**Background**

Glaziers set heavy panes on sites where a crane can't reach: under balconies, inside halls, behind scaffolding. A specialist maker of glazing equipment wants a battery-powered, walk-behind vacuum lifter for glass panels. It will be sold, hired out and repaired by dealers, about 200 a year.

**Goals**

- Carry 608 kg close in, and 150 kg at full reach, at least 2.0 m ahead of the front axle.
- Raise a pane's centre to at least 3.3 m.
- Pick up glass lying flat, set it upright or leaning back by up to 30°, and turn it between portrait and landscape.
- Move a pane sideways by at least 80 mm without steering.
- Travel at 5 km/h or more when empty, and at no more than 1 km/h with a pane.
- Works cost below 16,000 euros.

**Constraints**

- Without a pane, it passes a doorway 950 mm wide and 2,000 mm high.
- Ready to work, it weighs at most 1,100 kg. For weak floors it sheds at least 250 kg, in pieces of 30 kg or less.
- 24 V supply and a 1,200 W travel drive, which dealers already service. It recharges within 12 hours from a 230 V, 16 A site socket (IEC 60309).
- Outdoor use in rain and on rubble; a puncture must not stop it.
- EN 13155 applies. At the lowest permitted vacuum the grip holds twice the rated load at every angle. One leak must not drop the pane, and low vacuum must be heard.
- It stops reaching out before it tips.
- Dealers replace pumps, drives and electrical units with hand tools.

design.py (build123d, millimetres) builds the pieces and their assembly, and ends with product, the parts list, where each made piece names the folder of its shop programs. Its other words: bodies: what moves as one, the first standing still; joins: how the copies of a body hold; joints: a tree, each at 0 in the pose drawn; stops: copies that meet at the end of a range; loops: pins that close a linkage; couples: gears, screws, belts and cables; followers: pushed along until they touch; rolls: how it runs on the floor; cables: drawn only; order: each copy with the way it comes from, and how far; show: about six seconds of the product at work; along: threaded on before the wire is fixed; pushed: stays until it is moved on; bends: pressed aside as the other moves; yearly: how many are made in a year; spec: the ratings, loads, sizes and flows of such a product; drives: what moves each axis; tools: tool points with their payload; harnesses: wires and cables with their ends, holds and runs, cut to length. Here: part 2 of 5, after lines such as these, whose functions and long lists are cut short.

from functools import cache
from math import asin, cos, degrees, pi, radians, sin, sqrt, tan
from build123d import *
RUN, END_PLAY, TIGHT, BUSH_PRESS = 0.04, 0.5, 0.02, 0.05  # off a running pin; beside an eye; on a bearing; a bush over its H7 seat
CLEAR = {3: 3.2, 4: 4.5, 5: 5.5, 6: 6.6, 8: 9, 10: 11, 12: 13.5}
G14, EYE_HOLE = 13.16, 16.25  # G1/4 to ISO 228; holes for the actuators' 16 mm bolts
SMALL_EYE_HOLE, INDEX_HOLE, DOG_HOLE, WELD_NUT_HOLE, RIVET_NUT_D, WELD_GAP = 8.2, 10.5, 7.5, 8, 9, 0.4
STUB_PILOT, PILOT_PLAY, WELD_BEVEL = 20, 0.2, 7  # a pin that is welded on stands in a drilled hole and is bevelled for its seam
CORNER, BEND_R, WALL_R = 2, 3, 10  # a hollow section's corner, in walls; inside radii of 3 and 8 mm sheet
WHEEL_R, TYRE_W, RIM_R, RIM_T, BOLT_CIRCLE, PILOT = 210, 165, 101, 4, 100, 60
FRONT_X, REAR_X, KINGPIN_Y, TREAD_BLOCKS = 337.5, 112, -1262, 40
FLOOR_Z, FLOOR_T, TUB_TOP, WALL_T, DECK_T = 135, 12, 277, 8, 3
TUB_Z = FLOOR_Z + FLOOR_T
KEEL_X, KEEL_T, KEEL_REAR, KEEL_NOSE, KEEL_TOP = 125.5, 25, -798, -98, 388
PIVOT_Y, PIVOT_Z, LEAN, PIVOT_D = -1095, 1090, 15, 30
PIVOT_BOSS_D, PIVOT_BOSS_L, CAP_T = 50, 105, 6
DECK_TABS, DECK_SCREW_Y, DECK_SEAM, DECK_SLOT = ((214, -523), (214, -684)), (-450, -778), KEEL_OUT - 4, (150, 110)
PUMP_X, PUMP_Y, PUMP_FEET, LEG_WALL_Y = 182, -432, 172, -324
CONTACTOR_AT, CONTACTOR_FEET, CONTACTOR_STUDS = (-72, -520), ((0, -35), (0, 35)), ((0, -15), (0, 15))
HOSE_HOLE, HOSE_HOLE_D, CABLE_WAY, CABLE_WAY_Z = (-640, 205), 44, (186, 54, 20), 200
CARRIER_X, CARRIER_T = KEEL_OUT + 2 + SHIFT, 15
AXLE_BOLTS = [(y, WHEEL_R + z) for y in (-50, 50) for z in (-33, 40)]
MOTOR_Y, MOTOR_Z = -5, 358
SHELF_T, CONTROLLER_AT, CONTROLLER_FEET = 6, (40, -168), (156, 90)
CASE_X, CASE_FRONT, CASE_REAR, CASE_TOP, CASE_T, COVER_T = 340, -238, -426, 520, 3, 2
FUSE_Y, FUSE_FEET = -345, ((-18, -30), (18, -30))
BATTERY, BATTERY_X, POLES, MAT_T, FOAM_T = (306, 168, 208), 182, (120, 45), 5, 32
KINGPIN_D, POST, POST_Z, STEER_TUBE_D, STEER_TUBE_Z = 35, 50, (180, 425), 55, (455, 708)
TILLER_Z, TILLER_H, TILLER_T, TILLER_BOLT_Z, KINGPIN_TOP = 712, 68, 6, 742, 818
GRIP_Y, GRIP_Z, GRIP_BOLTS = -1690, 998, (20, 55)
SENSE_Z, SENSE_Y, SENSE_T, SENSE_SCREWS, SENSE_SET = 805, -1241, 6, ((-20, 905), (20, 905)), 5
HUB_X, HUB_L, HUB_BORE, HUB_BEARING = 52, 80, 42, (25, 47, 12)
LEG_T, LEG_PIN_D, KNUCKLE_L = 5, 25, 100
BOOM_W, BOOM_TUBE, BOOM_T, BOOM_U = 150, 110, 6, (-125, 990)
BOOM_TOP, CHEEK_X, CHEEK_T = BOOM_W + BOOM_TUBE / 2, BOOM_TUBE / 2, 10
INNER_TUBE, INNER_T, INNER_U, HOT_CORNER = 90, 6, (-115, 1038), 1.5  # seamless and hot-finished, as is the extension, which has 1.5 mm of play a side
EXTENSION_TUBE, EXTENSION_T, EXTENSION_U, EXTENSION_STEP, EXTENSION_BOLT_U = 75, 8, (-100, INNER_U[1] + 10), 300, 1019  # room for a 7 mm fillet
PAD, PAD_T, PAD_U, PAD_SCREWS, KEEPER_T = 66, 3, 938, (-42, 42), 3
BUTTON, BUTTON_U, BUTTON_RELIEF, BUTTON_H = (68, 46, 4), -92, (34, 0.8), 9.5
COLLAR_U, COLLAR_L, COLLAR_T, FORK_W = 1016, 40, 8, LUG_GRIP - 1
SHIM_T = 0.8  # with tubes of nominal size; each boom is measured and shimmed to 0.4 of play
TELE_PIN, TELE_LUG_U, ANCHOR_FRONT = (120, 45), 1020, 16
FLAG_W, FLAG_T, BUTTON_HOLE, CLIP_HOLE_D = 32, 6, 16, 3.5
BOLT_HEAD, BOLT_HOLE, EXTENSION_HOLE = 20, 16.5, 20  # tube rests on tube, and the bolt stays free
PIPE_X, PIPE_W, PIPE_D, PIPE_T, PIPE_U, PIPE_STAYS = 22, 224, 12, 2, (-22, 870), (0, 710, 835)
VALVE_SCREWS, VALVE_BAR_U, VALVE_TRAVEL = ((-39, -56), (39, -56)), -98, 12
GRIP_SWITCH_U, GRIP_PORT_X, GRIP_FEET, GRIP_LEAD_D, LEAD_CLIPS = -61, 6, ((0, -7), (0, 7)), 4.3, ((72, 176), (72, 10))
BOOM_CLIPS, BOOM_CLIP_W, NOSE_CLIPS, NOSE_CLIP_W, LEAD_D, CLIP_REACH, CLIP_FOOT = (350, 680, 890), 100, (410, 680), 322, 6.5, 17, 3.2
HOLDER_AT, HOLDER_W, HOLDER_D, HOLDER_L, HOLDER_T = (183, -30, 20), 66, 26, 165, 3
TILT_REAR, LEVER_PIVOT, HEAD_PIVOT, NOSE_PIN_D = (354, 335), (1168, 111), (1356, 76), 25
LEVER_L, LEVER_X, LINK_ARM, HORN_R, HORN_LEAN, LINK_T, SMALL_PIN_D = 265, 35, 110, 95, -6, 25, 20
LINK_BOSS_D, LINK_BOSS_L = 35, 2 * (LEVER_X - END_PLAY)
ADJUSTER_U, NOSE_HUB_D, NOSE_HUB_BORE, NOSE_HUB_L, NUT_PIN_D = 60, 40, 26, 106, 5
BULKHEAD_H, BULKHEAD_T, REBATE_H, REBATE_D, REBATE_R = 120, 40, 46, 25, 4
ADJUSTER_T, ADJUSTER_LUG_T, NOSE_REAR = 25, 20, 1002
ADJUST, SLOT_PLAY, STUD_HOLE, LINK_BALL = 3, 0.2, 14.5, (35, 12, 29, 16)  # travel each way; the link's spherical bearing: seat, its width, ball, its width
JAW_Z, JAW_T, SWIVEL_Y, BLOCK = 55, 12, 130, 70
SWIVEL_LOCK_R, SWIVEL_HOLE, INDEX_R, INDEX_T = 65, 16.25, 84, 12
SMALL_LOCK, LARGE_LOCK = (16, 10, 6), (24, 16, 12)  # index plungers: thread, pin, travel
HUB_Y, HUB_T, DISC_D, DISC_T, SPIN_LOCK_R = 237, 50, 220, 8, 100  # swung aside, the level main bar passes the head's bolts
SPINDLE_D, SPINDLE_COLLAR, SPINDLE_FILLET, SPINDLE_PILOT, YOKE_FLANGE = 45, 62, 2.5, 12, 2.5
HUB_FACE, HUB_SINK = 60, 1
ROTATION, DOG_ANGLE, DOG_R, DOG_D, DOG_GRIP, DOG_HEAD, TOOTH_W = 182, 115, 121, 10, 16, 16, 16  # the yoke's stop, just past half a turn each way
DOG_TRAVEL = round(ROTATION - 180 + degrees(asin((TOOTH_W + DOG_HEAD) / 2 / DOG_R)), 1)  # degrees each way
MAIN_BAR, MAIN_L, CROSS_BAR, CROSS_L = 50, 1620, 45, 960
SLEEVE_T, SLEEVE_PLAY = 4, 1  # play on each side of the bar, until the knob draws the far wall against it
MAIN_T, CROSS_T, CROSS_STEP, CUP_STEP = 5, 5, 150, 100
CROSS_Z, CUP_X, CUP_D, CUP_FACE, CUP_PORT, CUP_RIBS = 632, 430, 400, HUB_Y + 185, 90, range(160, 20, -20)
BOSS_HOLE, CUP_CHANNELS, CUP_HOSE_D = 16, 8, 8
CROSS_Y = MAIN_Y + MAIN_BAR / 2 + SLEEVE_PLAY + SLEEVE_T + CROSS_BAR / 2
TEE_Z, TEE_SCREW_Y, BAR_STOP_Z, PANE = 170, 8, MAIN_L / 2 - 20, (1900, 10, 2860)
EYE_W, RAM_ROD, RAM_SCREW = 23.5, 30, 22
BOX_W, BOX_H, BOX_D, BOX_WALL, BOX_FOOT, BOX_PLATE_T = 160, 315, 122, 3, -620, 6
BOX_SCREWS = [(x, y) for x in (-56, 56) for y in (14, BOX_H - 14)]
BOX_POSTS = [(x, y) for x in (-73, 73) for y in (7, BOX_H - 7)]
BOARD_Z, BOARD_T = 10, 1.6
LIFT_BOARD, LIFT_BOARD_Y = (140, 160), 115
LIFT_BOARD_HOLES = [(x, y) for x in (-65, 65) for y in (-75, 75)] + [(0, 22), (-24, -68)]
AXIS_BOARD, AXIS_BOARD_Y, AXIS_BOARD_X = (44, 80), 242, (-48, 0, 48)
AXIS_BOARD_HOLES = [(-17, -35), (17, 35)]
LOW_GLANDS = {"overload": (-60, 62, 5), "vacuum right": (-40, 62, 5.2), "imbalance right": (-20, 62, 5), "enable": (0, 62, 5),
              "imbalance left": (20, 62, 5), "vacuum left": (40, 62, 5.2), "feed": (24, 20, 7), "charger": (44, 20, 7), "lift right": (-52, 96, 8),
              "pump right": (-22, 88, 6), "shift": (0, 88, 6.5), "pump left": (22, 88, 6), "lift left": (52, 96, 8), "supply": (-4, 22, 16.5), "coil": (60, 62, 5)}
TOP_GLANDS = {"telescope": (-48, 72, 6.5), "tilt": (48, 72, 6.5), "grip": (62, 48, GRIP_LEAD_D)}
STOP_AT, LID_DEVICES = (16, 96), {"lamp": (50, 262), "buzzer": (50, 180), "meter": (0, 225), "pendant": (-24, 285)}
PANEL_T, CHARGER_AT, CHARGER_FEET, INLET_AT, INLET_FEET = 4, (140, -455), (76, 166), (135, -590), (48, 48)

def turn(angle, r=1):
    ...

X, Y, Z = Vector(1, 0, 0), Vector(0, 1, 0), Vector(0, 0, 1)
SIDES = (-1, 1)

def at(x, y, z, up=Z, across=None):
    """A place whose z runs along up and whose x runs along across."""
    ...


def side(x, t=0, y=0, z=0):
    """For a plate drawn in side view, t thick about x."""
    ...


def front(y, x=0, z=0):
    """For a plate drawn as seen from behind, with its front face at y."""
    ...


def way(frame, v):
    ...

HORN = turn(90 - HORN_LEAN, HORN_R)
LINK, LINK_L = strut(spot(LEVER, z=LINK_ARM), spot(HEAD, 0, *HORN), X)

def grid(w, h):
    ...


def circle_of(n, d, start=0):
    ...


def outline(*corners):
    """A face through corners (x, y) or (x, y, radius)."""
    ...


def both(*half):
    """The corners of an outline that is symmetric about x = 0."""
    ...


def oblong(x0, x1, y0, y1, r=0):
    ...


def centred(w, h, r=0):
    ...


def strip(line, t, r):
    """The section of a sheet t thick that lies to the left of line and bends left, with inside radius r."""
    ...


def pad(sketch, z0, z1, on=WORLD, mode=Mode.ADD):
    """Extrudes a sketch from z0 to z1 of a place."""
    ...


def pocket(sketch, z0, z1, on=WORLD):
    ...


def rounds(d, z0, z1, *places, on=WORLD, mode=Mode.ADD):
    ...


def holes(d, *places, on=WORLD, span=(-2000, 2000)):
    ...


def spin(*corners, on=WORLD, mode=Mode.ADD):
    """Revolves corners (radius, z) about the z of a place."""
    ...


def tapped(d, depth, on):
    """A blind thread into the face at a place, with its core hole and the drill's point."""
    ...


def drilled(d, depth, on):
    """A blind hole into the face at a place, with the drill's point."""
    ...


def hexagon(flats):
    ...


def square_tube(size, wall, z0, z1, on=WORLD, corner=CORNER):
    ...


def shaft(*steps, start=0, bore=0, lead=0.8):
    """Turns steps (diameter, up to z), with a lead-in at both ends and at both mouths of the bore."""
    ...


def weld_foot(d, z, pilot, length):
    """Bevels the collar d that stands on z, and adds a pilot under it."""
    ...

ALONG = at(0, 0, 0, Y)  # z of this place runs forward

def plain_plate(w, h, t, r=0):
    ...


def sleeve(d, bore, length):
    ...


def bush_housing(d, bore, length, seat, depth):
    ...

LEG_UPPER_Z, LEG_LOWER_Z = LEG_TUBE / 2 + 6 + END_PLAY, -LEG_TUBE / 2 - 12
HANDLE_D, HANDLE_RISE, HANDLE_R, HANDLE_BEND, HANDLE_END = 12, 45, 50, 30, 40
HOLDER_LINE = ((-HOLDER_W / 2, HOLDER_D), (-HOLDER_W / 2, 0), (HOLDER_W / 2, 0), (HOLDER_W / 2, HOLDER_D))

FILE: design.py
def make_pendant_holder():
    with BuildPart() as holder:
        pad(strip(HOLDER_LINE, HOLDER_T, BEND_R), 0, HOLDER_L)
    return holder.part


def make_holder_foot():
    with BuildPart() as foot:
        pad(outline(*both((HOLDER_W / 2, 0, 6), (HOLDER_W / 2, HOLDER_D, 2), (9, HOLDER_D, 2), (9, 5, 4))), 0, 3)
    return foot.part


def through_pin(d, proud=0):
    with BuildPart() as pin:
        length = 2 * (CHEEK_X + CHEEK_T + proud)
        shaft((d - RUN, length), lead=1)
        for end in (at(0, 0, length), at(0, 0, 0, -Z)):
            tapped(12, 26, end)
    return pin.part


def make_pivot_pin():
    return through_pin(PIVOT_D)


def make_pivot_flag():
    with BuildPart() as flag:
        pad(outline(*both((28, -24, 20), (12, FLAG_W + 13, 12))), 0, FLAG_T)
        holes(CLEAR[12])
        holes(CLEAR[8], (0, FLAG_W))
    return flag.part


def make_inner_tube():
    with BuildPart() as inner:
        square_tube(INNER_TUBE, INNER_T, *INNER_U, ALONG, HOT_CORNER)
        holes(BUTTON_HOLE, (0, BUTTON_U))
        holes(BUTTON_HOLE, (BUTTON_U, 0), on=side(0))
        holes(BOLT_HOLE, (EXTENSION_BOLT_U, 0), on=side(0))
    return inner.part


def make_inner_cap():
    """Keeps the inner tube's tail square under the buttons"""
    return plain_plate(INNER_TUBE - 8, INNER_TUBE - 8, CAP_T, 5.5)


LUG_TOP = BOOM_W - INNER_TUBE / 2 - TELE_PIN[1]


def make_telescope_lug():
    """A beam under the inner tube's lip, with a fork for the rod"""
    with BuildPart() as lug:
        slot, fork, half = KEEL_T / 2 + 1, FORK_W / 2, INNER_TUBE / 2
        pad(outline(*both((slot, 21, 4), (slot, -19, 2), (fork, -19, 3), (fork, 21, 5), (half, 21), (half, LUG_TOP))), 0, COLLAR_L)
        holes(EYE_HOLE, (0, COLLAR_L / 2 + COLLAR_U - TELE_LUG_U), on=side(0))
    return lug.part


def make_collar_plate():
    """Welded all round to the tube's side and to the lug's end: two lead the rod's moment and the lip's load into the upright walls"""
    with BuildPart() as plate:
        pad(oblong(-COLLAR_L / 2, COLLAR_L / 2, -78, 34, 3), 0, COLLAR_T)
        holes(BOLT_HOLE, (EXTENSION_BOLT_U - COLLAR_U, 0))
    return plate.part


def make_wear_pad():
    return plain_plate(PAD, PAD, PAD_T, 4)


def make_pad_shim():
    return plain_plate(PAD, PAD, SHIM_T, 4)


def make_pad_keeper():
    """A steel frame, screwed to the boom's wall, whose window takes the pad's drag"""
    with BuildPart() as keeper:
        pad(centred(PAD + 14, PAD + 36, 4), 0, KEEPER_T)
        pocket(centred(PAD + 0.4, PAD + 0.4, 4), 0, KEEPER_T)
        holes(5, *[(0, u) for u in PAD_SCREWS])
    return keeper.part


def make_wear_button():
    """As wide as the tube's flat; its middle is relieved, so that it bears next to the upright walls of both tubes"""
    with BuildPart() as button:
        pad(centred(*BUTTON), 0, PAD_T)
        shaft((BUTTON_HOLE - 0.1, BUTTON_H), start=1, lead=0.5)
        pocket(centred(BUTTON_RELIEF[0], BUTTON[1]), 0, BUTTON_RELIEF[1])
    return button.part


def make_button_shim():
    with BuildPart() as shim:
        pad(centred(*BUTTON), 0, SHIM_T)
        holes(BUTTON_HOLE + 0.3)
    return shim.part


def make_extension_tube():
    with BuildPart() as extension:
        square_tube(EXTENSION_TUBE, EXTENSION_T, *EXTENSION_U, ALONG, HOT_CORNER)
        holes(EXTENSION_HOLE, *[(EXTENSION_BOLT_U - k * EXTENSION_STEP, 0) for k in range(4)], on=side(0))
    return extension.part


CLIP_HOLE = BOLT_HEAD + 2 * (CHEEK_X + CHEEK_T) + 2.5


def make_extension_bolt():
    with BuildPart() as bolt:
        spin((0, 0), (11.5, 0), (12.5, 1), (12.5, BOLT_HEAD), (8, BOLT_HEAD), (8, CLIP_HOLE + 4), (4, CLIP_HOLE + 19), (0, CLIP_HOLE + 19))  # a head to grip, a taper to find the holes
        holes(CLIP_HOLE_D, (0, CLIP_HOLE), on=side(0))
    return bolt.part


# ======== Nose and tilt linkage ========
def make_bulkhead():
    with BuildPart() as bulkhead:
        pad(centred(BOOM_TUBE, BULKHEAD_H), -BULKHEAD_T / 2, BULKHEAD_T / 2)
        pocket(centred(2 * REBATE_H, 2 * REBATE_D, REBATE_R), -CHEEK_X, CHEEK_X, side(0, 0, BULKHEAD_H / 2, -BULKHEAD_T / 2))
    return bulkhead.part


def make_nose_plate():
    with BuildPart() as plate:
        ear, slot = ((NOSE_REAR, 66, 5), (NOSE_REAR - 10, 56, 18), (NOSE_REAR - 10, 24, 20)), NOSE_PIN_D + SLOT_PLAY
        pad(outline((330, 361, 5), (330, 298, 5), (851, 298, 20), (NOSE_REAR, 216, 15), *ear, (1422, 24, 50), (1422, 107, 50), (871, 361, 20)), 0, CHEEK_T)
        holes(NOSE_PIN_D, LEVER_PIVOT)
        pocket(centred(slot + 2 * ADJUST, slot, slot / 2), 0, CHEEK_T, Pos(*HEAD_PIVOT))  # the adjusters set each end of the head's pin in its slot
        holes(20, (TELE_LUG_U, TELE_PIN[1]))  # for the lug bolt's key
        holes(EYE_HOLE, TILT_REAR)
        holes(EXTENSION_HOLE + 1, (EXTENSION_BOLT_U, BOOM_W))
        holes(5, *[(u, NOSE_CLIP_W + CLIP_REACH) for u in NOSE_CLIPS])
    return plate.part


def make_adjuster_lug():
    """Two nuts lock a stud in it, and so square the head to the boom."""
    with BuildPart() as lug:
        pad(outline((-ADJUSTER_T / 2, -25), (16, -25, 5), (16, 25, 5), (-ADJUSTER_T / 2, 25)), 0, ADJUSTER_LUG_T)
        holes(STUD_HOLE)
    return lug.part


def make_adjuster_eye():
    with BuildPart() as eye:
        pad(outline((-32, -12, 2), (-10, -19, 10), (19, -19, 19), (19, 19, 19), (-10, 19, 10), (-32, 12, 2)), 0, ADJUSTER_T)
        holes(NOSE_PIN_D)
        holes(12, on=side(0, z=ADJUSTER_T / 2), span=(-40, 0))
    return eye.part


def make_nose_pin():
    return through_pin(NOSE_PIN_D)


def make_head_pin():
    return through_pin(NOSE_PIN_D, ADJUSTER_T)


def make_pin_washer():
    with BuildPart() as washer:
        rounds(36, 0, 6)
        holes(CLEAR[12])
    return washer.part


def make_nose_hub():
    return bush_housing(NOSE_HUB_D, NOSE_HUB_BORE, NOSE_HUB_L, NOSE_PIN_D + 3, 21)


def make_lever_plate():
    with BuildPart() as lever:
        pad(outline(*both((30, -30, 29), (23, LEVER_L + 24, 23))), 0, 10)
        holes(NOSE_HUB_D + WELD_GAP)
        holes(SMALL_PIN_D, (0, LINK_ARM), (0, LEVER_L))
    return lever.part


def make_rod_spacer():
    return sleeve(28, SMALL_PIN_D + 0.5, LEVER_X - KEEL_T / 2)


def make_link_boss():
    """Carries the link's bushes next to the lever plates, so that the pin is hardly bent"""
    return bush_housing(LINK_BOSS_D, SMALL_PIN_D + 1, LINK_BOSS_L, SMALL_PIN_D + 3, 15)


def make_tilt_link():
    """Arched over the head's hub; a spherical bearing in its front eye follows the head as the adjusters set it"""
    with BuildPart() as link:
        pad(outline((-40, -31, 28), (-4, 0.55 * LINK_L, 60), (-38, LINK_L + 29, 27), (25, LINK_L + 29, 28), (42, 0.55 * LINK_L, 100), (28, -31, 30)), 0, LINK_T)
        holes(LINK_BOSS_D + WELD_GAP)
        holes(LINK_BALL[0] - TIGHT, (0, LINK_L))
    return link.part


def headed_pin(grip, d=SMALL_PIN_D):
    with BuildPart() as pin:
        shaft((d + 8, 0), (d - RUN, grip), start=-5)
        tapped(10, 18, Pos(0, 0, grip))
    return pin.part


LEG_GRIP, LEVER_GRIP, HORN_GRIP, SWIVEL_GRIP = LEG_UPPER_Z + 12 - LEG_LOWER_Z, 2 * (LEVER_X + 10), LINK_T + 2 * (END_PLAY + 10), 2 * (JAW_Z + JAW_T)


def make_leg_pin():
    return headed_pin(LEG_GRIP, LEG_PIN_D)


def make_lever_pin():
    return headed_pin(LEVER_GRIP)


def make_horn_pin():
    return headed_pin(HORN_GRIP)


def make_swivel_pin():
    return headed_pin(SWIVEL_GRIP)


# ======== Head, swivel and yoke ========
JAW_REAR, JAW_EAR = 30, -12


def make_head_side():
    with BuildPart() as plate:
        notch = (52, JAW_Z - INDEX_T - 3)  # for the index plate
        pad(outline((80, -JAW_Z), (80, notch[1]), (*notch, 3), (notch[0], JAW_Z), (-32, JAW_Z, 18), (-32, -22, 25), (15, -JAW_Z, 20)), 0, 10)
        holes(NOSE_HUB_D + WELD_GAP)
    return plate.part


def make_horn():
    with BuildPart() as horn:
        pad(outline((JAW_REAR, -30, 25), (JAW_REAR, JAW_Z + JAW_T + 5), (HORN[0] + 18, HORN[1] + 23, 22), (-31, HORN[1] + 23, 22), (-31, -30, 28)), 0, 10)
        holes(NOSE_HUB_D + WELD_GAP)
        holes(SMALL_PIN_D, HORN)
    return horn.part


def jaw_outline(*rear):
    return outline(*both(*rear, (52, SWIVEL_Y + 50, 52)))


def make_upper_jaw():
    with BuildPart() as jaw:
        pad(jaw_outline((30, JAW_REAR, 3), (30, JAW_EAR, 3), (52, JAW_EAR, 6)), 0, JAW_T)  # two ears lengthen its seams on the head's sides
        holes(SMALL_PIN_D, (0, SWIVEL_Y))
        holes(LARGE_LOCK[0], (0, SWIVEL_Y - SWIVEL_LOCK_R))
    return jaw.part


def make_lower_jaw():
    with BuildPart() as jaw:
        pad(jaw_outline((52, JAW_REAR)), 0, JAW_T)
        holes(SMALL_PIN_D, (0, SWIVEL_Y))
    return jaw.part


BLOCK_Z = (-JAW_Z + 1.5, JAW_Z - 1.5 - END_PLAY)


def make_swivel_block():
    with BuildPart() as block:
        pad(centred(BLOCK, BLOCK), *BLOCK_Z)
        holes(SMALL_PIN_D + 3)
        drilled(STUB_PILOT, SPINDLE_PILOT + 1, at(0, BLOCK / 2, 0, Y))
    return block.part


def make_index_plate():
    with BuildPart() as plate:
        pad(outline(*both((INDEX_R, -INDEX_R, INDEX_R), (INDEX_R, 24, 10), (BLOCK / 2 + 10, BLOCK / 2 + 15, 10))), 0, INDEX_T)
        pocket(centred(BLOCK + WELD_GAP, BLOCK + WELD_GAP, 0.5), 0, INDEX_T)
        holes(SWIVEL_HOLE, *[turn(a, SWIVEL_LOCK_R) for a in (0, 180, 270)])
    return plate.part


NUT_Y = HUB_Y + HUB_T - HUB_SINK + YOKE_FLANGE + END_PLAY + 5  # the castle nut's seat
NUT_PIN_Y = NUT_Y + 22


def make_spindle():
    with BuildPart() as spindle:
        root, shoulder = SWIVEL_Y + BLOCK / 2, HUB_Y + HUB_SINK - YOKE_FLANGE
        shaft((SPINDLE_COLLAR, shoulder), (SPINDLE_D - RUN, NUT_Y - 5), (24.8, NUT_Y - 1), (20.5, NUT_Y + 3.5), (24, NUT_Y + 32), start=root, lead=1.4)
        fillet(spindle.edges().filter_by_position(Axis.Z, shoulder - 0.1, shoulder + 0.1).sort_by(SortBy.LENGTH)[0], SPINDLE_FILLET)
        weld_foot(SPINDLE_COLLAR, root, STUB_PILOT, SPINDLE_PILOT)
        holes(NUT_PIN_D, (0, NUT_PIN_Y), on=side(0))
    return spindle.part


LOCK_TAB_Y = HUB_Y - DISC_T - END_PLAY


def make_lock_tab():
    ear = [(*turn(DOG_ANGLE + s * (DOG_TRAVEL + 6), DOG_R + 24), 16) for s in SIDES]
    slot = SlotArc(CenterArc((0, 0), DOG_R, DOG_ANGLE - DOG_TRAVEL, 2 * DOG_TRAVEL), DOG_D + SLOT_PLAY).face()
    with BuildPart() as tab:
        pad(outline((46, -45, 44), (46, 25, 60), (20, SPIN_LOCK_R + 20, 18), *ear, (-46, 25, 60), (-46, -45, 44)), 0, 12)
        holes(SPINDLE_COLLAR + WELD_GAP)
        holes(16, (0, SPIN_LOCK_R))
        pocket(slot, 0, 12)
    return tab.part


def make_spindle_washer():
    with BuildPart() as washer:
        rounds(60, 0, 5)
        holes(25)
    return washer.part


YOKE_HUB = (70, 100)


def make_yoke_hub():
    with BuildPart() as hub:
        pad(centred(*YOKE_HUB), 0, HUB_T)
        holes(SPINDLE_D + 5)  # H7 bush seat
        for z in (0, HUB_T - HUB_SINK):
            holes(HUB_FACE, span=(z, z + HUB_SINK))
    return hub.part


def make_yoke_disc():
    with BuildPart() as disc:
        rounds(DISC_D, 0, DISC_T)
        pad(oblong(-DOG_R - DOG_HEAD / 2, 0, -TOOTH_W / 2, TOOTH_W / 2, 3), 0, DISC_T, Rot(0, 0, DOG_ANGLE))
        holes(SPINDLE_COLLAR + 2)
        for a in (0, 90, 180, 270):
            pocket(oblong(SPIN_LOCK_R - INDEX_HOLE / 2, DISC_D, -INDEX_HOLE / 2, INDEX_HOLE / 2, INDEX_HOLE / 2), 0, DISC_T, Rot(0, 0, a))
    return disc.part


def make_main_bar():
    with BuildPart() as bar:
        square_tube(MAIN_BAR, MAIN_T, YOKE_HUB[1] / 2, MAIN_L / 2)
        holes(5, (TEE_SCREW_Y, TEE_Z), on=side(0), span=(0, MAIN_BAR))
        holes(5, (-TEE_SCREW_Y, TEE_Z), on=side(0), span=(-MAIN_BAR, 0))
        holes(DOG_HOLE, *[(0, CROSS_Z - k * CROSS_STEP) for k in range(3)], on=side(0))
        holes(6, (0, BAR_STOP_Z), on=front(0))
    return bar.part


def make_crossbar():
    with BuildPart() as bar:
        square_tube(CROSS_BAR, CROSS_T, -CROSS_L / 2, CROSS_L / 2)
        holes(DOG_HOLE, *[(0, s * (CUP_X - k * CUP_STEP)) for s in SIDES for k in range(3)], on=side(0), span=(-CROSS_BAR, 0))
    return bar.part


def slider(bar, length, stem=False):
    """Slides on its bar; it has a hole for the knob's boss and, opposite, one for a stem's pilot."""
    with BuildPart() as slide:
        square_tube(bar + 2 * (SLEEVE_PLAY + SLEEVE_T), SLEEVE_T, -length / 2, length / 2)
        holes(BOSS_HOLE, on=side(0), span=(-bar, 0))
        if stem:
            holes(CLEAR[10], on=side(0), span=(0, bar))
    return slide.part


def make_cross_sleeve():
    """The crossbar is welded to it all round, with a throat of 5 mm."""
    return slider(MAIN_BAR, 120)


def make_cup_sleeve():
    return slider(CROSS_BAR, 90, stem=True)


def make_knob_boss():
    """Its spigot carries the thread through the sleeve's wall, to 2 mm from the bar"""
    with BuildPart() as boss:
        shaft((BOSS_HOLE - PILOT_PLAY, 0), (22, 12), start=-SLEEVE_T, lead=0.5)
        holes(10)
    return boss.part


STEM_ROOT, CUP_Z = CROSS_BAR / 2 + SLEEVE_T, CUP_FACE - CROSS_Y
STEM_END, CUP_HUB, CUP_GIVE = CUP_Z - 16, CUP_Z - 38, 5
RING_Z, RING_CORD, GROOVE_D, GROOVE_W, CUP_BORE = STEM_END - 13, 2.5, 21.1, 3.3, 25  # O-ring 21 x 2.5, squeezed 22%
SPRING = dict(wire=3, outer=34, fitted_length=CUP_HUB - STEM_ROOT - 12)


def make_cup_stem():
    with BuildPart() as stem:
        shaft((CLEAR[10] - PILOT_PLAY, STEM_ROOT), (36, STEM_ROOT + 12), (27, CUP_HUB - CUP_GIVE), (CUP_BORE - RUN, STEM_END), start=STEM_ROOT - 3)  # the shoulder keeps the screw off the glass
        spin(*[(r, RING_Z + s * GROOVE_W / 2) for r, s in ((GROOVE_D / 2, -1), (15, -1), (15, 1), (GROOVE_D / 2, 1))], mode=Mode.SUBTRACT)
        tapped(10, 18, Pos(0, 0, STEM_END))
    return stem.part


def make_cup_spring():
    with BuildPart() as spring:
        rounds(SPRING["outer"], 0, SPRING["fitted_length"])
        holes(SPRING["outer"] - 2 * SPRING["wire"])
    return spring.part


# ======== Circuit boards
def make_lift_board():
    with BuildPart() as board:
        pad(centred(*LIFT_BOARD), 0, BOARD_T)
        holes(CLEAR[3], *LIFT_BOARD_HOLES)
    return board.part


def make_axis_board():
    with BuildPart() as board:
        pad(centred(*AXIS_BOARD), 0, BOARD_T)
        holes(CLEAR[3], *AXIS_BOARD_HOLES)
    return board.part


# ======== Standard parts ========
FLATS = {5: 8, 8: 13, 10: 16, 12: 18, 16: 24, 20: 30, 24: 36}


@cache
def make_cap_screw(d, length):
    head, key = {3: (5.5, 2.5), 4: (7, 3), 5: (8.5, 4), 6: (10, 5), 8: (13, 6), 10: (16, 8), 12: (18, 10), 16: (24, 14)}[d]
    with BuildPart() as screw:
        shaft((d, 0), (head, d), start=-length, lead=d / 10)
        pocket(hexagon(key), d / 2, d)
    return screw.part


@cache
def make_button_screw(d, length):
    head, key = {5: (9.5, 3), 6: (10.5, 4), 8: (14, 5), 10: (17.5, 6)}[d]
    with BuildPart() as screw:
        spin((0, -length), (d / 2 - 0.6, -length), (d / 2, 0.6 - length), (d / 2, 0), (head / 2, 0), (head / 2, 0.1 * d), (0.41 * head, 0.36 * d), (0.4 * d, 0.55 * d), (0, 0.55 * d))
        pocket(hexagon(key), 0.2 * d, d)
    return screw.part


@cache
def make_hex_bolt(d, length):
    with BuildPart() as bolt:
        shaft((d, 1), start=-length, lead=0.6)
        pad(hexagon(FLATS[d]), 0, 0.625 * d)
    return bolt.part


@cache
def make_countersunk_screw(d, length):
    with BuildPart() as screw:
        spin((0, -length), (0.4 * d, -length), (d / 2, 0.1 * d - length), (d / 2, -0.62 * d), (1.12 * d, 0), (0, 0))
        pocket(hexagon(8), -0.4 * d, 0)
    return screw.part


def make_drain_plug():
    with BuildPart() as plug:
        shaft((G14, 0), (18, 4), start=-11, lead=0.6)
        pocket(hexagon(6), -3, 4)
    return plug.part


SHOULDERED = {10: (8, 13, DOG_HEAD, 7, 5), 16: (12, 18, 24, 11, 8), 20: (16, 22, 30, 14, 10)}  # ISO 7379: thread and its length, head and its height, key


def make_shoulder_screw(d, grip):
    size, length, head, height, key = SHOULDERED[d]
    with BuildPart() as screw:
        shaft((size, -grip), (d - RUN, 0), (head, height), start=-grip - length)
        pocket(hexagon(key), height / 2, height)
    return screw.part


def make_rivet_nut():
    """Its head fills the play between case and lid; the bulge that setting raises behind the wall is left off"""
    with BuildPart() as nut:
        r = RIVET_NUT_D / 2
        spin((3.3, END_PLAY), (5.2, END_PLAY), (5.2, 0), (r, 0), (r, -13), (3, -13), (3, -5), (3.3, -5))
    return nut.part


def make_weld_nut():
    with BuildPart() as nut:
        pad(hexagon(11), 0, 5)
        holes(6)
    return nut.part


@cache
def make_nut(d, locking=True):
    with BuildPart() as nut:
        pad(hexagon(FLATS[d]), 0, 0.9 * d)
        if locking:
            rounds(0.9 * FLATS[d], 0, 1.2 * d)
        holes(d)
    return nut.part


@cache
def make_ring(bore, d, length):
    """A washer, a plain bush or one ring of a bearing."""
    with BuildPart() as ring:
        rounds(d, 0, length)
        holes(bore)
    return ring.part


@cache
def make_flanged_bush(bore, d, length, flange, t):
    with BuildPart() as bush:
        r = (d + BUSH_PRESS) / 2
        spin((bore / 2, t - length), (r - 0.4, t - length), (r, t - length + 1), (r, 0), (flange / 2, 0), (flange / 2, t), (bore / 2, t, t + 0.5))
    return bush.part


def make_hub_bearing_outer():
    with BuildPart() as ring:
        r, w = HUB_BEARING[1] / 2, HUB_BEARING[2]
        spin((16.05, 0.6), (20, 0.6), (20, 0), (r, 0), (r, w), (20, w), (20, w - 0.6), (16.05, w - 0.6))
    return ring.part


def make_link_bush():
    with BuildPart() as ring:
        rounds(LINK_BALL[0], -LINK_BALL[1] / 2, LINK_BALL[1] / 2)
        Sphere((LINK_BALL[2] + RUN) / 2, mode=Mode.SUBTRACT)
    return ring.part


def make_link_ball():
    with BuildPart() as ball:
        Sphere(LINK_BALL[2] / 2)
        rounds(LINK_BALL[0], -LINK_BALL[3] / 2, LINK_BALL[3] / 2, mode=Mode.INTERSECT)
        holes(SMALL_PIN_D)
    return ball.part


def make_castle_nut():
    with BuildPart() as nut:
        pad(hexagon(FLATS[24]), 0, 19)
        rounds(34, 19, 27)
        holes(24)
        for a in (0, 60, 120):
            pocket(centred(40, 5.5), 19, 27, Rot(0, 0, a))
    return nut.part


def make_spring_pin():
    with BuildPart() as pin:
        shaft((NUT_PIN_D, 20), start=-20, bore=3, lead=0.4)
    return pin.part


def make_r_clip():
    wire, pin, length = 3.2, 16, 62
    grip, loop, bend, y = (pin + wire) / 2 + 0.05, 2.4 * wire, 2 * wire, 3.2 * wire
    x = sqrt((grip + bend) ** 2 - y ** 2)
    back = -x - sqrt((bend + loop) ** 2 - (y - loop) ** 2)
    f, g, tip = loop / (loop + bend), grip / (grip + bend), length + back - loop - wire / 2
    with BuildPart() as clip:
        with BuildLine() as path:
            Line((tip, 0), (back, 0))
            a = TangentArc((back, 0), (back + f * (-x - back), loop + f * (y - loop)), tangent=(-1, 0))
            b = TangentArc(a @ 1, (-g * x, g * y), tangent=a % 1)
            c = TangentArc(b @ 1, (g * x, g * y), tangent=b % 1)
            TangentArc(c @ 1, (x + 0.77 * bend, y - 0.64 * bend), tangent=c % 1)
        with BuildSketch(Plane((tip, 0, 0), z_dir=(-1, 0, 0))):
            Circle(wire / 2)
        sweep(path=path.line)
    return clip.part


def make_adjuster_stud():
    with BuildPart() as stud:
        shaft((12, 80))
    return stud.part


def make_star_knob(stud=True):
    with BuildPart() as knob:
        lobes = [(*turn(36 * k, 17 if k % 2 else 30), 6 if k % 2 else 8) for k in range(10)]
        pad(outline(*lobes), 17, 32)
        chamfer(knob.edges().group_by(Axis.Z)[-1], 2.5)
        spin((0, 0), (9, 0), (10, 10), (16, 17), (0, 17))
        if stud:
            shaft((7, -20), (10, 1), start=-25)
        else:
            holes(HANDLE_D, span=(0, 16))
    return knob.part


def make_plunger_body(d, pin, travel):
    with BuildPart() as body:
        shaft((d, 1), start=-JAW_T, lead=0.6)
        pad(hexagon(d + 3), 0, d / 2)
        holes(pin + 0.05)
    return body.part


def make_plunger_pin(d, pin, travel):
    with BuildPart() as plunger:
        r, tip, seat = pin / 2, -JAW_T - travel, d / 2
        spin((0, tip), (r - 0.6, tip), (r, tip + 0.6), (r, seat), (r + 4, seat), (r + 4, seat + 14), (r + 9, seat + 17), (r + 9, seat + 25, 4), (0, seat + 25))
    return plunger.part


def make_tube_plug(size, wall):
    with BuildPart() as plug:
        pad(centred(size, size, 6), 0, 4)
        pad(centred(size - 2 * wall, size - 2 * wall, wall), -14, 0)
        pocket(centred(size - 2 * wall - 5, size - 2 * wall - 5, 2), -14, 0)
    return plug.part


def make_conduit_clip(d):
    """The screw at the origin, the cable along x at -y."""
    with BuildPart() as clip:
        eye = side(0, y=-CLIP_REACH, z=d / 2 + 2)
        pad(oblong(-6, 6, -CLIP_REACH, 7), 0, CLIP_FOOT)
        rounds(d + 3.8, -6, 6, on=eye)
        holes(d, on=eye)
        holes(CLEAR[5])
    return clip.part


def make_grommet(hole, t=CASE_T, lip=1.5):
    with BuildPart() as grommet:
        r = hole / 2
        spin((r - 3.5, -2.5), (r + lip, -2.5, 1), (r + lip, 0), (r, 0), (r, t), (r + lip, t), (r + lip, t + 2.5, 1), (r - 3.5, t + 2.5))
    return grommet.part


def edge_trim(w, h, r, t, open_below=None):
    """Grips the edge of an opening in a plate t thick."""
    with BuildPart() as trim:
        pad(centred(w + 12, h + 12, r + 6), -1.5, t + 1.5)
        pocket(centred(w + 20, h + 20) - centred(w, h, r), 0, t)
        pocket(centred(w - 3, h - 3, r - 1.5), -2, t + 2)
        if open_below:
            pocket(oblong(-w, w, -h, open_below), -2, t + 2)
    return trim.part


def make_wall_trim():
    return edge_trim(*CABLE_WAY, 10)


def make_deck_trim():
    return edge_trim(*DECK_SLOT, 12, DECK_T, 14 - DECK_SLOT[1] / 2)


def make_cable_bush():
    with BuildPart() as bush:
        r = HOSE_HOLE_D / 2
        spin((r - 2, -2), (r + 3, -2), (r + 3, 0), (r, 0), (r, KEEL_T), (r + 3, KEEL_T), (r + 3, KEEL_T + 2), (r - 2, KEEL_T + 2))
    return bush.part


# ======== Wheels and transaxle ========
def make_tyre():
    def rib(r, k):
        step = 360 / TREAD_BLOCKS
        blocks = outline(*[turn(step * (n + k / 2 + part), r - low) for n in range(TREAD_BLOCKS) for part, low in ((0, 7), (0.17, 0), (0.83, 0))])
        return Face(blocks.outer_wire(), [Wire.make_circle(WHEEL_R - 40)])

    with BuildPart() as tyre:
        half, bead, crown = TYRE_W / 2, 66, WHEEL_R - 8
        wall = [(RIM_R, bead), (RIM_R + 11, bead), (RIM_R + 25, half, 30), (crown - 22, half, 30), (crown - 5, half - 10), (crown - 5, 56), (crown, 55)]
        spin(*[(r, -z, *f) for r, z, *f in wall], *wall[::-1])
        extrude([Pos(0, 0, z) * rib(WHEEL_R, k) for k, z in enumerate((-54, -26, 2, 30), 1)], 24, dir=Z)
        extrude([Pos(0, 0, z) * rib(WHEEL_R - 4, k) for k, z in enumerate((-74, 58))], 16, dir=Z)
    return tyre.part


def make_rim(bolts):
    with BuildPart() as rim:
        r = RIM_R
        spin((PILOT / 2, 0), (r - 20, 0), (r - 3, -30), (r - 3, -70, 5), (r + 10, -70), (r + 10, -66), (r, -66), (r, -28), (r - 16, 2), (r - 14, 30), (r, 42), (r, 66),
             (r + 10, 66), (r + 10, 72, 2), (r - 3, 72, 7), (r - 3, 44), (r - 17, 32), (r - 20, RIM_T, 6), (PILOT / 2, RIM_T))
        holes(CLEAR[12], *circle_of(bolts, BOLT_CIRCLE))
        rounds(8, 0, 28, on=Rot(0, 0, 40) * Pos(r - 9, 0, 37) * Rot(0, -40, 0))  # valve
    return rim.part


AXLE = side(0, z=WHEEL_R)  # z of this place runs along the axle
MOTOR = (MOTOR_Y, MOTOR_Z - WHEEL_R)
GEAR_CASE = (-172, -105)


def make_axle_housing():
    with BuildPart() as housing:
        rounds(60, -300, 300)
        with BuildSketch(Plane.XY.offset(GEAR_CASE[0])):
            SlotCenterPoint((MOTOR[0] / 2, MOTOR[1] / 2), MOTOR, 140)
        extrude(amount=GEAR_CASE[1] - GEAR_CASE[0])
        for s in SIDES:
            span = sorted((s * (CARRIER_X - 14), s * CARRIER_X))
            pad(oblong(-64, 64, -47, 54, 10), *span)
            holes(12, *[(y, z - WHEEL_R) for y, z in AXLE_BOLTS], span=span)
        holes(35.1)
    return housing.part


def make_drive_motor():
    with BuildPart() as motor:
        shaft((124, -90), (118, 80), (124, 95), start=GEAR_CASE[1], lead=2)
        pad(oblong(-68, -2, 40, 72, 4), -18, 14)  # terminal block
    return motor.part


def make_drive_brake():
    with BuildPart() as brake:
        shaft((102, 132), (60, 145), start=95, lead=2)
    return brake.part


def make_half_shaft():
    with BuildPart() as half:
        shaft((35, 300.3 - FRONT_X), (56, -14), (128, 0), (PILOT - 0.1, 10), (34, 24), start=40 - FRONT_X)
        holes(12, *circle_of(4, BOLT_CIRCLE))
    return half.part


def make_drive_controller():
    with BuildPart() as controller:
        pad(centred(170, 104, 6), 0, 6.5)
        pad(centred(142, 100, 8), 6, 40)
        rounds(14, 40, 45, *CONTROLLER_STUDS)
        holes(CLEAR[5], *grid(*CONTROLLER_FEET))
    return controller.part


CONTROLLER_STUDS = [(-50, 15), (-30, 15), (10, -20), (10, 0), (10, 20)]  # B-, B+, U, V, W


# ======== Linear actuators: rear eye at the origin, pin along x, rod along z, motor at +y
CABLE_LOCK = (103.5, 95)

def make_actuator_housing(closed, stroke, k, eye):
    with BuildPart() as housing:
        flank = outline(*[(y * k, z * k) for y, z in ((-28, 24), (70, 24), (100, 40), (100, 232), (22, 232), (22, 85), (-28, 85))])
        pad(flank, -38 * k, 38 * k, side(0))
        fillet(housing.edges().filter_by(Axis.X, reverse=True), 7 * k)
        rounds(eye[0], -EYE_W * k / 2, EYE_W * k / 2, on=side(0))
        pad(centred(EYE_W * k, eye[0]), 0, 25 * k)
        holes(eye[1], on=side(0))
        pocket(centred(300, 300) - oblong(-37 * k, 37 * k, -27 * k, 99 * k, 6 * k), 50 * k, 51.2 * k)  # seam of the gear cover
        for x, y in grid(52 * k, 54 * k):  # sunk screws of the motor's cap
            spin((3 * k, 226 * k), (4.2 * k, 226 * k), (4.2 * k, 233 * k), (0, 233 * k), (0, 230 * k), (3 * k, 230 * k), on=Pos(x, y + 61 * k), mode=Mode.SUBTRACT)
        pocket(oblong(-30 * k, 30 * k, -25 * k, 92 * k, 10), 44 * k, 72 * k)  # gear room
        holes(40 * k, span=(30 * k, 44 * k))  # thrust bearing's seat
        holes((RAM_SCREW + 2) * k, span=(70 * k, 90 * k))
        holes(62 * k, (0, 62 * k), span=(72 * k, 218 * k))  # motor's room
        rounds(16 * k, 232 * k, 240 * k, (0, 62 * k))  # cable gland
        if k == 1:
            rounds(LEAD_D + 4, CABLE_LOCK[1] - 6, CABLE_LOCK[1] + 6, (0, CABLE_LOCK[0]))
            holes(LEAD_D, (0, CABLE_LOCK[0]))
    return housing.part


def make_actuator_motor(closed, stroke, k):
    with BuildPart() as motor:
        rounds(62 * k, 72 * k, 200 * k, (0, 62 * k))
        rounds(40 * k, 200 * k, 218 * k, (0, 62 * k))  # brake and Hall ring
        rounds(10 * k, 59 * k, 72 * k, (0, 62 * k))  # pinion
    return motor.part


def make_actuator_gear(closed, stroke, k):
    with BuildPart() as gear:
        rounds(44 * k, 60 * k, 69 * k, (0, 34.8 * k))
        rounds(21 * k, 46 * k, 60 * k, (0, 34.8 * k))
        rounds(8 * k, 44 * k, 72 * k, (0, 34.8 * k))
    return gear.part


def make_actuator_bearing(closed, stroke, k):
    with BuildPart() as bearing:
        rounds(40 * k, 30 * k, 44 * k)
        holes(17 * k + RUN)
    return bearing.part


def make_actuator_screw(closed, stroke, k):
    with BuildPart() as screw:
        shaft((17 * k, 44 * k), (24 * k, 46 * k), (48 * k, 58 * k), (RAM_SCREW * k, 116 * k + stroke), start=31 * k, lead=0.5)
    return screw.part


def make_actuator_tube(closed, stroke, k, band=None):
    with BuildPart() as barrel:
        pad(centred(42 * k, 42 * k, 8 * k), 85 * k, closed - 30 * k)
        for x, y in grid(42 * k, 18 * k):  # grooves of the extrusion
            pocket(centred(2 * k, 2 * k), 85 * k, closed - 40 * k, Pos(x, y))
        pocket(centred(60, 60) - centred(41 * k, 41 * k, 7.5 * k), closed - 40 * k, closed - 39 * k)  # seam of the wiper's cap
        if band:
            pad(centred(43.6, 43.6, 8.8), band - 12, band + 11)
        holes(35 * k + 0.1, span=(0, closed - 40 * k))
        holes(RAM_ROD * k + 0.1)
    return barrel.part


def make_actuator_rod(closed, stroke, k, eye):
    """Built from its front eye backward, with the nut at its far end."""
    with BuildPart() as rod:
        shaft((35 * k, -stroke - 40 * k), (RAM_ROD * k, 0), start=85 * k - closed, lead=1)
        rounds(eye[0], -EYE_W * k / 2, EYE_W * k / 2, on=side(0))
        holes(RAM_SCREW * k + 0.1, span=(-closed, -38 * k))
        for s in SIDES:
            pocket(centred(10, 40), -34 * k, 20, Pos(s * (EYE_W * k / 2 + 5), 0, 0))
        holes(eye[1], on=side(0))
    return rod.part


# ======== Tiller head: origin at the tiller's end
def make_grip_body():
    rows = ((0, 76, -30, 34), (-35, 104, -28, 38), (-70, 176, -22, 41), (-105, 198, -16, 44), (-138, 104, -18, 46), (-190, 92, -18, 45), (-236, 86, -12, 40))
    with BuildPart() as body:
        loft([front(y) * oblong(-w / 2, w / 2, low, high, 16) for y, w, low, high in rows], ruled=True)
        pad(oblong(-38, 38, -168, -122, 8), 40, 47.5)  # horn plate
        pad(centred(POST, 44, 4), 0, 70, ALONG)  # tongue between the tiller plates
        holes(8, *[(y, 0) for y in GRIP_BOLTS], on=side(0))
        for s in SIDES:
            pocket(centred(16, 30, 4), 34, 60, Pos(s * 70, -96, 0) * Rot(0, 0, s * 15))
            pocket(oblong(-40, 40, -40, 40), 0, 60, at(s * 50, -184, 10, s * X))
            holes(30, on=at(s * 42, -42, 0, s * X), span=(0, 80))
    return body.part


def make_grip_bow(hand):
    with BuildPart() as bow:
        with BuildLine():
            FilletPolyline(*[(hand * x, y, z) for x, y, z in ((42, -42, 0), (112, -42, 0), (162, -110, -22), (162, -184, 10), (78, -184, 10))], radius=34)
        with BuildSketch(Plane.YZ.offset(hand * 42)):
            with Locations((-42, 0)):
                Circle(15)
        sweep()
    return bow.part


def make_throttle():
    with BuildPart() as throttle:
        pad(outline((27, -27, 24), (27, 27, 24), (-20, 27, 20), (-48, 22, 5), (-48, 8, 5), (-27, 0, 8), (-24, -27, 20)), -14, 14)
        chamfer(throttle.edges().filter_by(Axis.Z, reverse=True), 3)
    return throttle.part


def make_belly_button():
    with BuildPart() as button:
        pad(outline(*both((42, 0), (42, -12, 8), (20, -19, 30))), -10, 38)
        chamfer(button.edges().filter_by(Axis.Z, reverse=True), 2)
    return button.part


def make_rocker():
    return plain_plate(16, 30, 13, 4)


# ======== Vacuum ========
def make_cup_plate():
    """Origin on the crossbar's middle, z toward the pane."""
    with BuildPart() as plate:
        back, face = CUP_Z - 21, CUP_Z - 9
        spin((CUP_BORE / 2, CUP_HUB + 1), (CUP_BORE / 2 + 0.3, CUP_HUB), (22, CUP_HUB, 2), (26, back - 5, 5), (106, back - 5, 12), (116, back, 12),
             (160, back), (162, back + 2), (162, face), (19, face), (19, STEM_END), (CUP_BORE / 2, STEM_END))
        holes(G14, (0, CUP_PORT))
    return plate.part


def make_stem_ring():
    with BuildPart() as ring:
        Torus((GROOVE_D + CUP_BORE) / 4, RING_CORD / 2)
    return ring.part


def make_cup_seal():
    with BuildPart() as seal:
        back, face = CUP_Z - 21, CUP_Z - 9
        spin((19, face), (162, face), (162, back + 2), (160, back), (150, back), (150, back - 4), (168, back - 4, 5), (174, face), (CUP_D / 2, CUP_Z - 2.5), (CUP_D / 2, CUP_Z),
             (185, CUP_Z), (178, CUP_Z - 2), *[(r + u, CUP_Z - v) for r in CUP_RIBS for u, v in ((3, 2), (2, 0.5), (-2, 0.5), (-3, 2))], (19, CUP_Z - 2))
        for k in range(CUP_CHANNELS):  # they cross every rib and lie under the ribs' roots, so that the port reaches the whole face with the ribs pressed flat
            pocket(oblong(-3, 3, 0, 174, 3), CUP_Z - 4, CUP_Z, Rot(0, 0, 360 * k / CUP_CHANNELS))
        holes(10, (0, CUP_PORT))
    return seal.part


def make_cup_coupling():
    with BuildPart() as coupling:
        shaft((G14, 0), (17, 14), (22, 44), (14, 62), start=-10, lead=0.6)
        pad(hexagon(19), 0, 8)
        holes(6)
    return coupling.part


def make_pipe_union():
    with BuildPart() as union:
        shaft((14, 30), start=-12, lead=0.5)
        pad(hexagon(15), -10, 0)
        pad(hexagon(15), 6, 14)
        holes(PIPE_D, span=(-12, 0))
        holes(6)
    return union.part


def make_hose_tee():
    """With a foot for one screw; the three ports point along -y and to both sides."""
    with BuildPart() as tee:
        pad(oblong(-9, 9, -9, 24, 3), 0, 4)
        pad(centred(18, 18, 3), 0, 20)
        rounds(13, -22, 22, on=side(0, z=12))
        rounds(13, 0, 22, on=front(0, z=12))
        holes(6, on=side(0, z=12))
        holes(6, on=front(0, z=12), span=(0, 30))
        holes(CLEAR[5], (0, 17))
    return tee.part


ELBOW_RISE, ELBOW_REACH = 26, 62


def make_hose_elbow():
    """G1/4 stud down, the pressed sleeve along x."""
    with BuildPart() as elbow:
        out = side(0, z=ELBOW_RISE)
        shaft((G14, 0), (16, ELBOW_RISE + 9), start=-10, lead=0.6)
        pad(hexagon(19), 0, 10)
        rounds(13, 0, 30, on=out)
        pad(hexagon(19), 16, 26, out)
        rounds(21, 30, ELBOW_REACH, on=out)
        holes(8, span=(-10, ELBOW_RISE + 4))
        holes(7, on=out, span=(0, ELBOW_REACH))
    return elbow.part


def make_gauge_case():
    with BuildPart() as case:
        shaft((G14, 1), start=-11, lead=0.6)
        pad(centred(14, 14, 1), 0, 8)
        spin((0, 8), (24, 8, 2), (24, 28), (25.5, 28), (25.5, 35, 1.5), (22, 35), (22, 28), (1, 28), (1, 31), (0, 31))
        holes(3, span=(-11, 6))
    return case.part


def make_gauge_dial():
    with BuildPart() as dial:
        rounds(44, 28, 29)
        holes(3)
        for k in range(11):
            pocket(oblong(16, 20.5, -0.4, 0.4), 28.7, 29, Rot(0, 0, 27 * k - 45))
    return dial.part


def make_gauge_pointer():
    with BuildPart() as pointer:
        pad(outline((-7, -1.5), (18, -0.3), (18, 0.3), (-7, 1.5)), 30, 31, Rot(0, 0, 120))
        rounds(5, 29.5, 31.5)
        holes(2, span=(0, 31))
    return pointer.part


def make_gauge_window():
    with BuildPart() as window:
        rounds(44, 33, 34.5)
    return window.part


VALVE_TAIL, VALVE_FOOT = -150, BOOM_TOP - PIPE_W + 5.5


def make_valve_body():
    """Two cores on one foot; origin on the pipes' level, over the boom's pivot."""
    with BuildPart() as body:
        foot = BOOM_TOP - PIPE_W
        pad(outline(*both((30, -74, 3), (30, -63), (45, -63, 3), (45, -34, 3))), foot, VALVE_FOOT)
        for s in SIDES:
            core = at(s * PIPE_X, 0, 0, Y)
            pad(oblong(s * PIPE_X - 6, s * PIPE_X + 6, -70, -52), foot, 0)
            rounds(17, VALVE_TAIL, PIPE_U[0] + 12, on=core)
            for u0, u1 in ((-30, -14), (-50, -38), (VALVE_BAR_U + 16, -72), (VALVE_TAIL, VALVE_BAR_U - 16 - VALVE_TRAVEL)):
                pad(hexagon(22), u0, u1, core)
            holes(8, on=core)
            holes(PIPE_D, on=core, span=(PIPE_U[0], 0))
            holes(G14, on=core, span=(VALVE_TAIL, VALVE_TAIL + 12))
            holes(2, (s * PIPE_X, GRIP_SWITCH_U), span=(foot + 1.5, 0))  # from the outlet to the grip switch
            holes(1.5, (GRIP_SWITCH_U, foot + 3), on=side(0), span=sorted((s * GRIP_PORT_X, s * PIPE_X)))
            holes(2, (s * GRIP_PORT_X, GRIP_SWITCH_U), span=(foot + 1.5, VALVE_FOOT))
        holes(3, *GRIP_FEET, on=Pos(0, GRIP_SWITCH_U))
        holes(CLEAR[5], *VALVE_SCREWS)
    return body.part


def make_grip_switch():
    """Flanged onto the valve's foot, on the cups' side of both circuits"""
    with BuildPart() as switch:
        pad(centred(22, 20, 2), 0, 15)
        holes(2, *[(s * GRIP_PORT_X, 0) for s in SIDES], span=(0, 4))
        holes(CLEAR[3], *GRIP_FEET)
    return switch.part


def make_valve_slide():
    with BuildPart() as slide:
        pad(oblong(-36, 36, -9, 9), -14, 16)
        pocket(centred(80, 30) - centred(71, 17), 6, 6.6)  # seam between the halves of the clamp
        for s in SIDES:  # its two screws
            holes(8, (s * 31, 0), span=(14.5, 16))
            rounds(7, 14.5, 16.5, (s * 31, 0))
            pocket(hexagon(3), 14.5, 16.5, Pos(s * 31, 0))
        rounds(27, -16, 16, (-PIPE_X, 0), (PIPE_X, 0), on=ALONG)
        holes(17.1, (-PIPE_X, 0), (PIPE_X, 0), on=ALONG)
        rounds(8, 0, 85, on=VALVE_ROD)
        holes(10.2, on=side(0), span=(-40, -30.8))
    return slide.part


VALVE_ROD = Pos(0, -5, 8) * Rot(74, 0, 0)


def make_ball_knob():
    with BuildPart() as knob:
        Sphere(11)
        holes(8, span=(-12, 0))
    return knob.part


def make_vacuum_pump():
    with BuildPart() as pump:
        pad(centred(34, PUMP_FEET + 18, 6), 0, 6)  # rubber-mounted foot
        pad(oblong(-15, 15, -10, 60), 6, 20)
        rounds(62, -15, 72, on=at(0, 0, 42, Y))
        pad(oblong(-36, 36, -70, -10, 8), 6, 84)
        pad(oblong(-38, 38, -72, -8, 10), 84, 100)
        rounds(12, 0, 6, on=at(22, -70, HOSE_HOLE[1] - TUB_Z, -Y))
        holes(CLEAR[6], (0, -PUMP_FEET / 2), (0, PUMP_FEET / 2))
    return pump.part


def make_check_valve():
    with BuildPart() as valve:
        shaft((G14, 0), (22, 44), (12, 54), start=-10, lead=0.6)
        pad(hexagon(24), 0, 12)
        holes(6)
    return valve.part


def make_vacuum_switch():
    with BuildPart() as switch:
        shaft((G14, 0), (22, 36), start=-10, lead=0.6)
        pad(hexagon(24), 0, 10)
    return switch.part


# ======== Electrics ========
LOW_WALL, TOP_WALL = at(0, 0, 0, -Y), at(0, BOX_H, 0, Y, -X)


def make_control_box():
    with BuildPart() as box:
        half = BOX_W / 2
        pad(oblong(-half, half, 0, BOX_H, 6), 0, BOX_D)
        pocket(oblong(BOX_WALL - half, half - BOX_WALL, BOX_WALL, BOX_H - BOX_WALL, 3), BOX_WALL, BOX_D)
        rounds(11, 1, BOX_D, *BOX_POSTS)
        holes(4, *BOX_POSTS, span=(BOX_D - 14, BOX_D))
        rounds(7, 1, BOARD_Z, *BOARD_SCREWS)
        holes(3, *BOARD_SCREWS, span=(2, BOARD_Z))
        holes(CLEAR[5], *BOX_SCREWS)
        for wall, glands, s in ((LOW_WALL, LOW_GLANDS, 1), (TOP_WALL, TOP_GLANDS, -1)):
            seats = [(wall * Pos(s * x, z), d) for x, z, d in glands.values()]
            extrude([seat * hexagon(d + 8) for seat, d in seats], 13, dir=way(wall, Z))
            extrude([seat * Face(Wire.make_circle(d / 2)) for seat, d in seats], 13, both=True, mode=Mode.SUBTRACT)
        holes(22.3, (-STOP_AT[0], STOP_AT[1]), on=TOP_WALL, span=(-BOX_WALL, 0))
    return box.part


BOARD_SCREWS = [(x, LIFT_BOARD_Y + y) for x, y in LIFT_BOARD_HOLES] + [(u + x, AXIS_BOARD_Y + y) for u in AXIS_BOARD_X for x, y in AXIS_BOARD_HOLES]


def make_box_lid():
    with BuildPart() as lid:
        pad(oblong(-BOX_W / 2, BOX_W / 2, 0, BOX_H, 6), 0, 4)
        chamfer(lid.edges().group_by(Axis.Z)[-1], 1.5)
        holes(CLEAR[4], *BOX_POSTS)
        holes(22.3, *LID_DEVICES.values())
    return lid.part


def make_panel_device(d, height, depth=24):
    """Lamp, buzzer, meter or button body for a 22.3 hole."""
    with BuildPart() as device:
        spin((0, -depth), (11, -depth), (11, 0), (d / 2, 0), (d / 2, height, min(height / 2, 6)), (0, height))
    return device.part


def make_stop_head():
    with BuildPart() as head:
        spin((0, 11), (10, 11), (10, 20), (20, 23), (20, 36, 7), (0, 36))
    return head.part


def make_charger():
    with BuildPart() as charger:
        pad(centred(92, 180, 6), 0, 4)
        pad(centred(92, 150, 6), 4, 46)
        for k in range(7):
            pocket(centred(4, 160), 38, 46, Pos(9 * k - 36, 0, 0))
        holes(CLEAR[4], *grid(*CHARGER_FEET))
    return charger.part


def make_mains_inlet():
    """IEC 60309, 16 A, with its mouth downward."""
    with BuildPart() as inlet:
        mouth = front(0, z=30)
        pad(centred(62, 62, 5), 0, 4)
        pad(centred(38, 56, 8), 4, 52)
        rounds(44, 28, 44, on=mouth)
        rounds(50, 44, 88, on=mouth)
        holes(44, on=mouth, span=(52, 88))
        rounds(5, 52, 82, *circle_of(3, 18, 30), on=mouth)
        holes(CLEAR[4], *grid(*INLET_FEET))
    return inlet.part


def make_battery():
    with BuildPart() as battery:
        pad(centred(*BATTERY[:2], 6), 0, BATTERY[2] - 3)
        rounds(18, 0, BATTERY[2], (POLES[0], -POLES[1]), POLES)
    return battery.part


def make_isolator():
    with BuildPart() as isolator:
        shaft((44, -CASE_T), (25, 18), start=-34)
        rounds(12, -38, -34, (-12, 0), (12, 0))
        spin((0, 4), (7.1, 4), (7.1, 8), (5.1, 8), (5.1, 18), (0, 18), mode=Mode.SUBTRACT)  # the key's bayonet
        pocket(centred(4.4, 13.4), 7, 18)
    return isolator.part


def make_isolator_key():
    with BuildPart() as key:
        shaft((10, 18), (14, 36), start=4, lead=0.5)
        pad(centred(13, 4), 5, 8)
        pad(oblong(-14, 32, -4, 4, 3), 34, 54)
    return key.part


def make_fuse_block():
    with BuildPart() as block:
        pad(centred(50, 76, 4), 0, 5)
        pad(oblong(-24, 24, -20, 36, 3), 5, 20)
        rounds(12, 20, 24, (0, -12), (-12, 28), (12, 28))
        for s in SIDES:
            pad(oblong(s * 12 - 6, s * 12 + 6, 0, 16, 1), 20, 26)
            pad(centred(4, 11, 1), 20, 28, Pos(s * 11, -12))  # blade fuse, beside its screw terminals
        holes(CLEAR[6], *FUSE_FEET)
    return block.part


def make_contactor():
    """Under the deck, in the feed to all five actuators"""
    with BuildPart() as contactor:
        pad(centred(44, 84, 4), 0, 4)
        pad(centred(44, 56, 6), 4, 58)
        rounds(12, 58, 62, *CONTACTOR_STUDS)
        holes(CLEAR[5], *CONTACTOR_FEET)
    return contactor.part


def make_overload_switch():
    with BuildPart() as switch:
        pad(oblong(-32, 32, 858, 920, 5), 0, 30)
        pad(oblong(-15, 15, 840, 858), 1, 29)
        rounds(16, 830, 840, on=at(0, 0, 15, Y))
        rounds(10, KINGPIN_TOP, 830, on=at(0, 0, 15, Y))  # plunger, as the kingpin holds it pressed in by 3 of its 5.5 mm
        rounds(22, 920, 923, on=at(0, 0, 15, Y))  # blanking plug, with a cross recess
        for size in ((12, 1.6), (1.6, 12)):
            pocket(centred(*size), 921, 923, at(0, 0, 15, Y))
        pocket(oblong(-40, 40, 858, 930) - oblong(-31.4, 31.4, 858.6, 919.4, 4.4), 27, 27.8)  # seam of the cover
        for s in SIDES:  # the cover's screws
            rounds(7, 30, 32.5, (s * 26, 864))
            pocket(centred(7, 1), 31.3, 32.5, Pos(s * 26, 864))
        rounds(16, 32, 44, on=side(0, y=880, z=15))  # gland
        holes(CLEAR[5], *SENSE_SCREWS)
    return switch.part
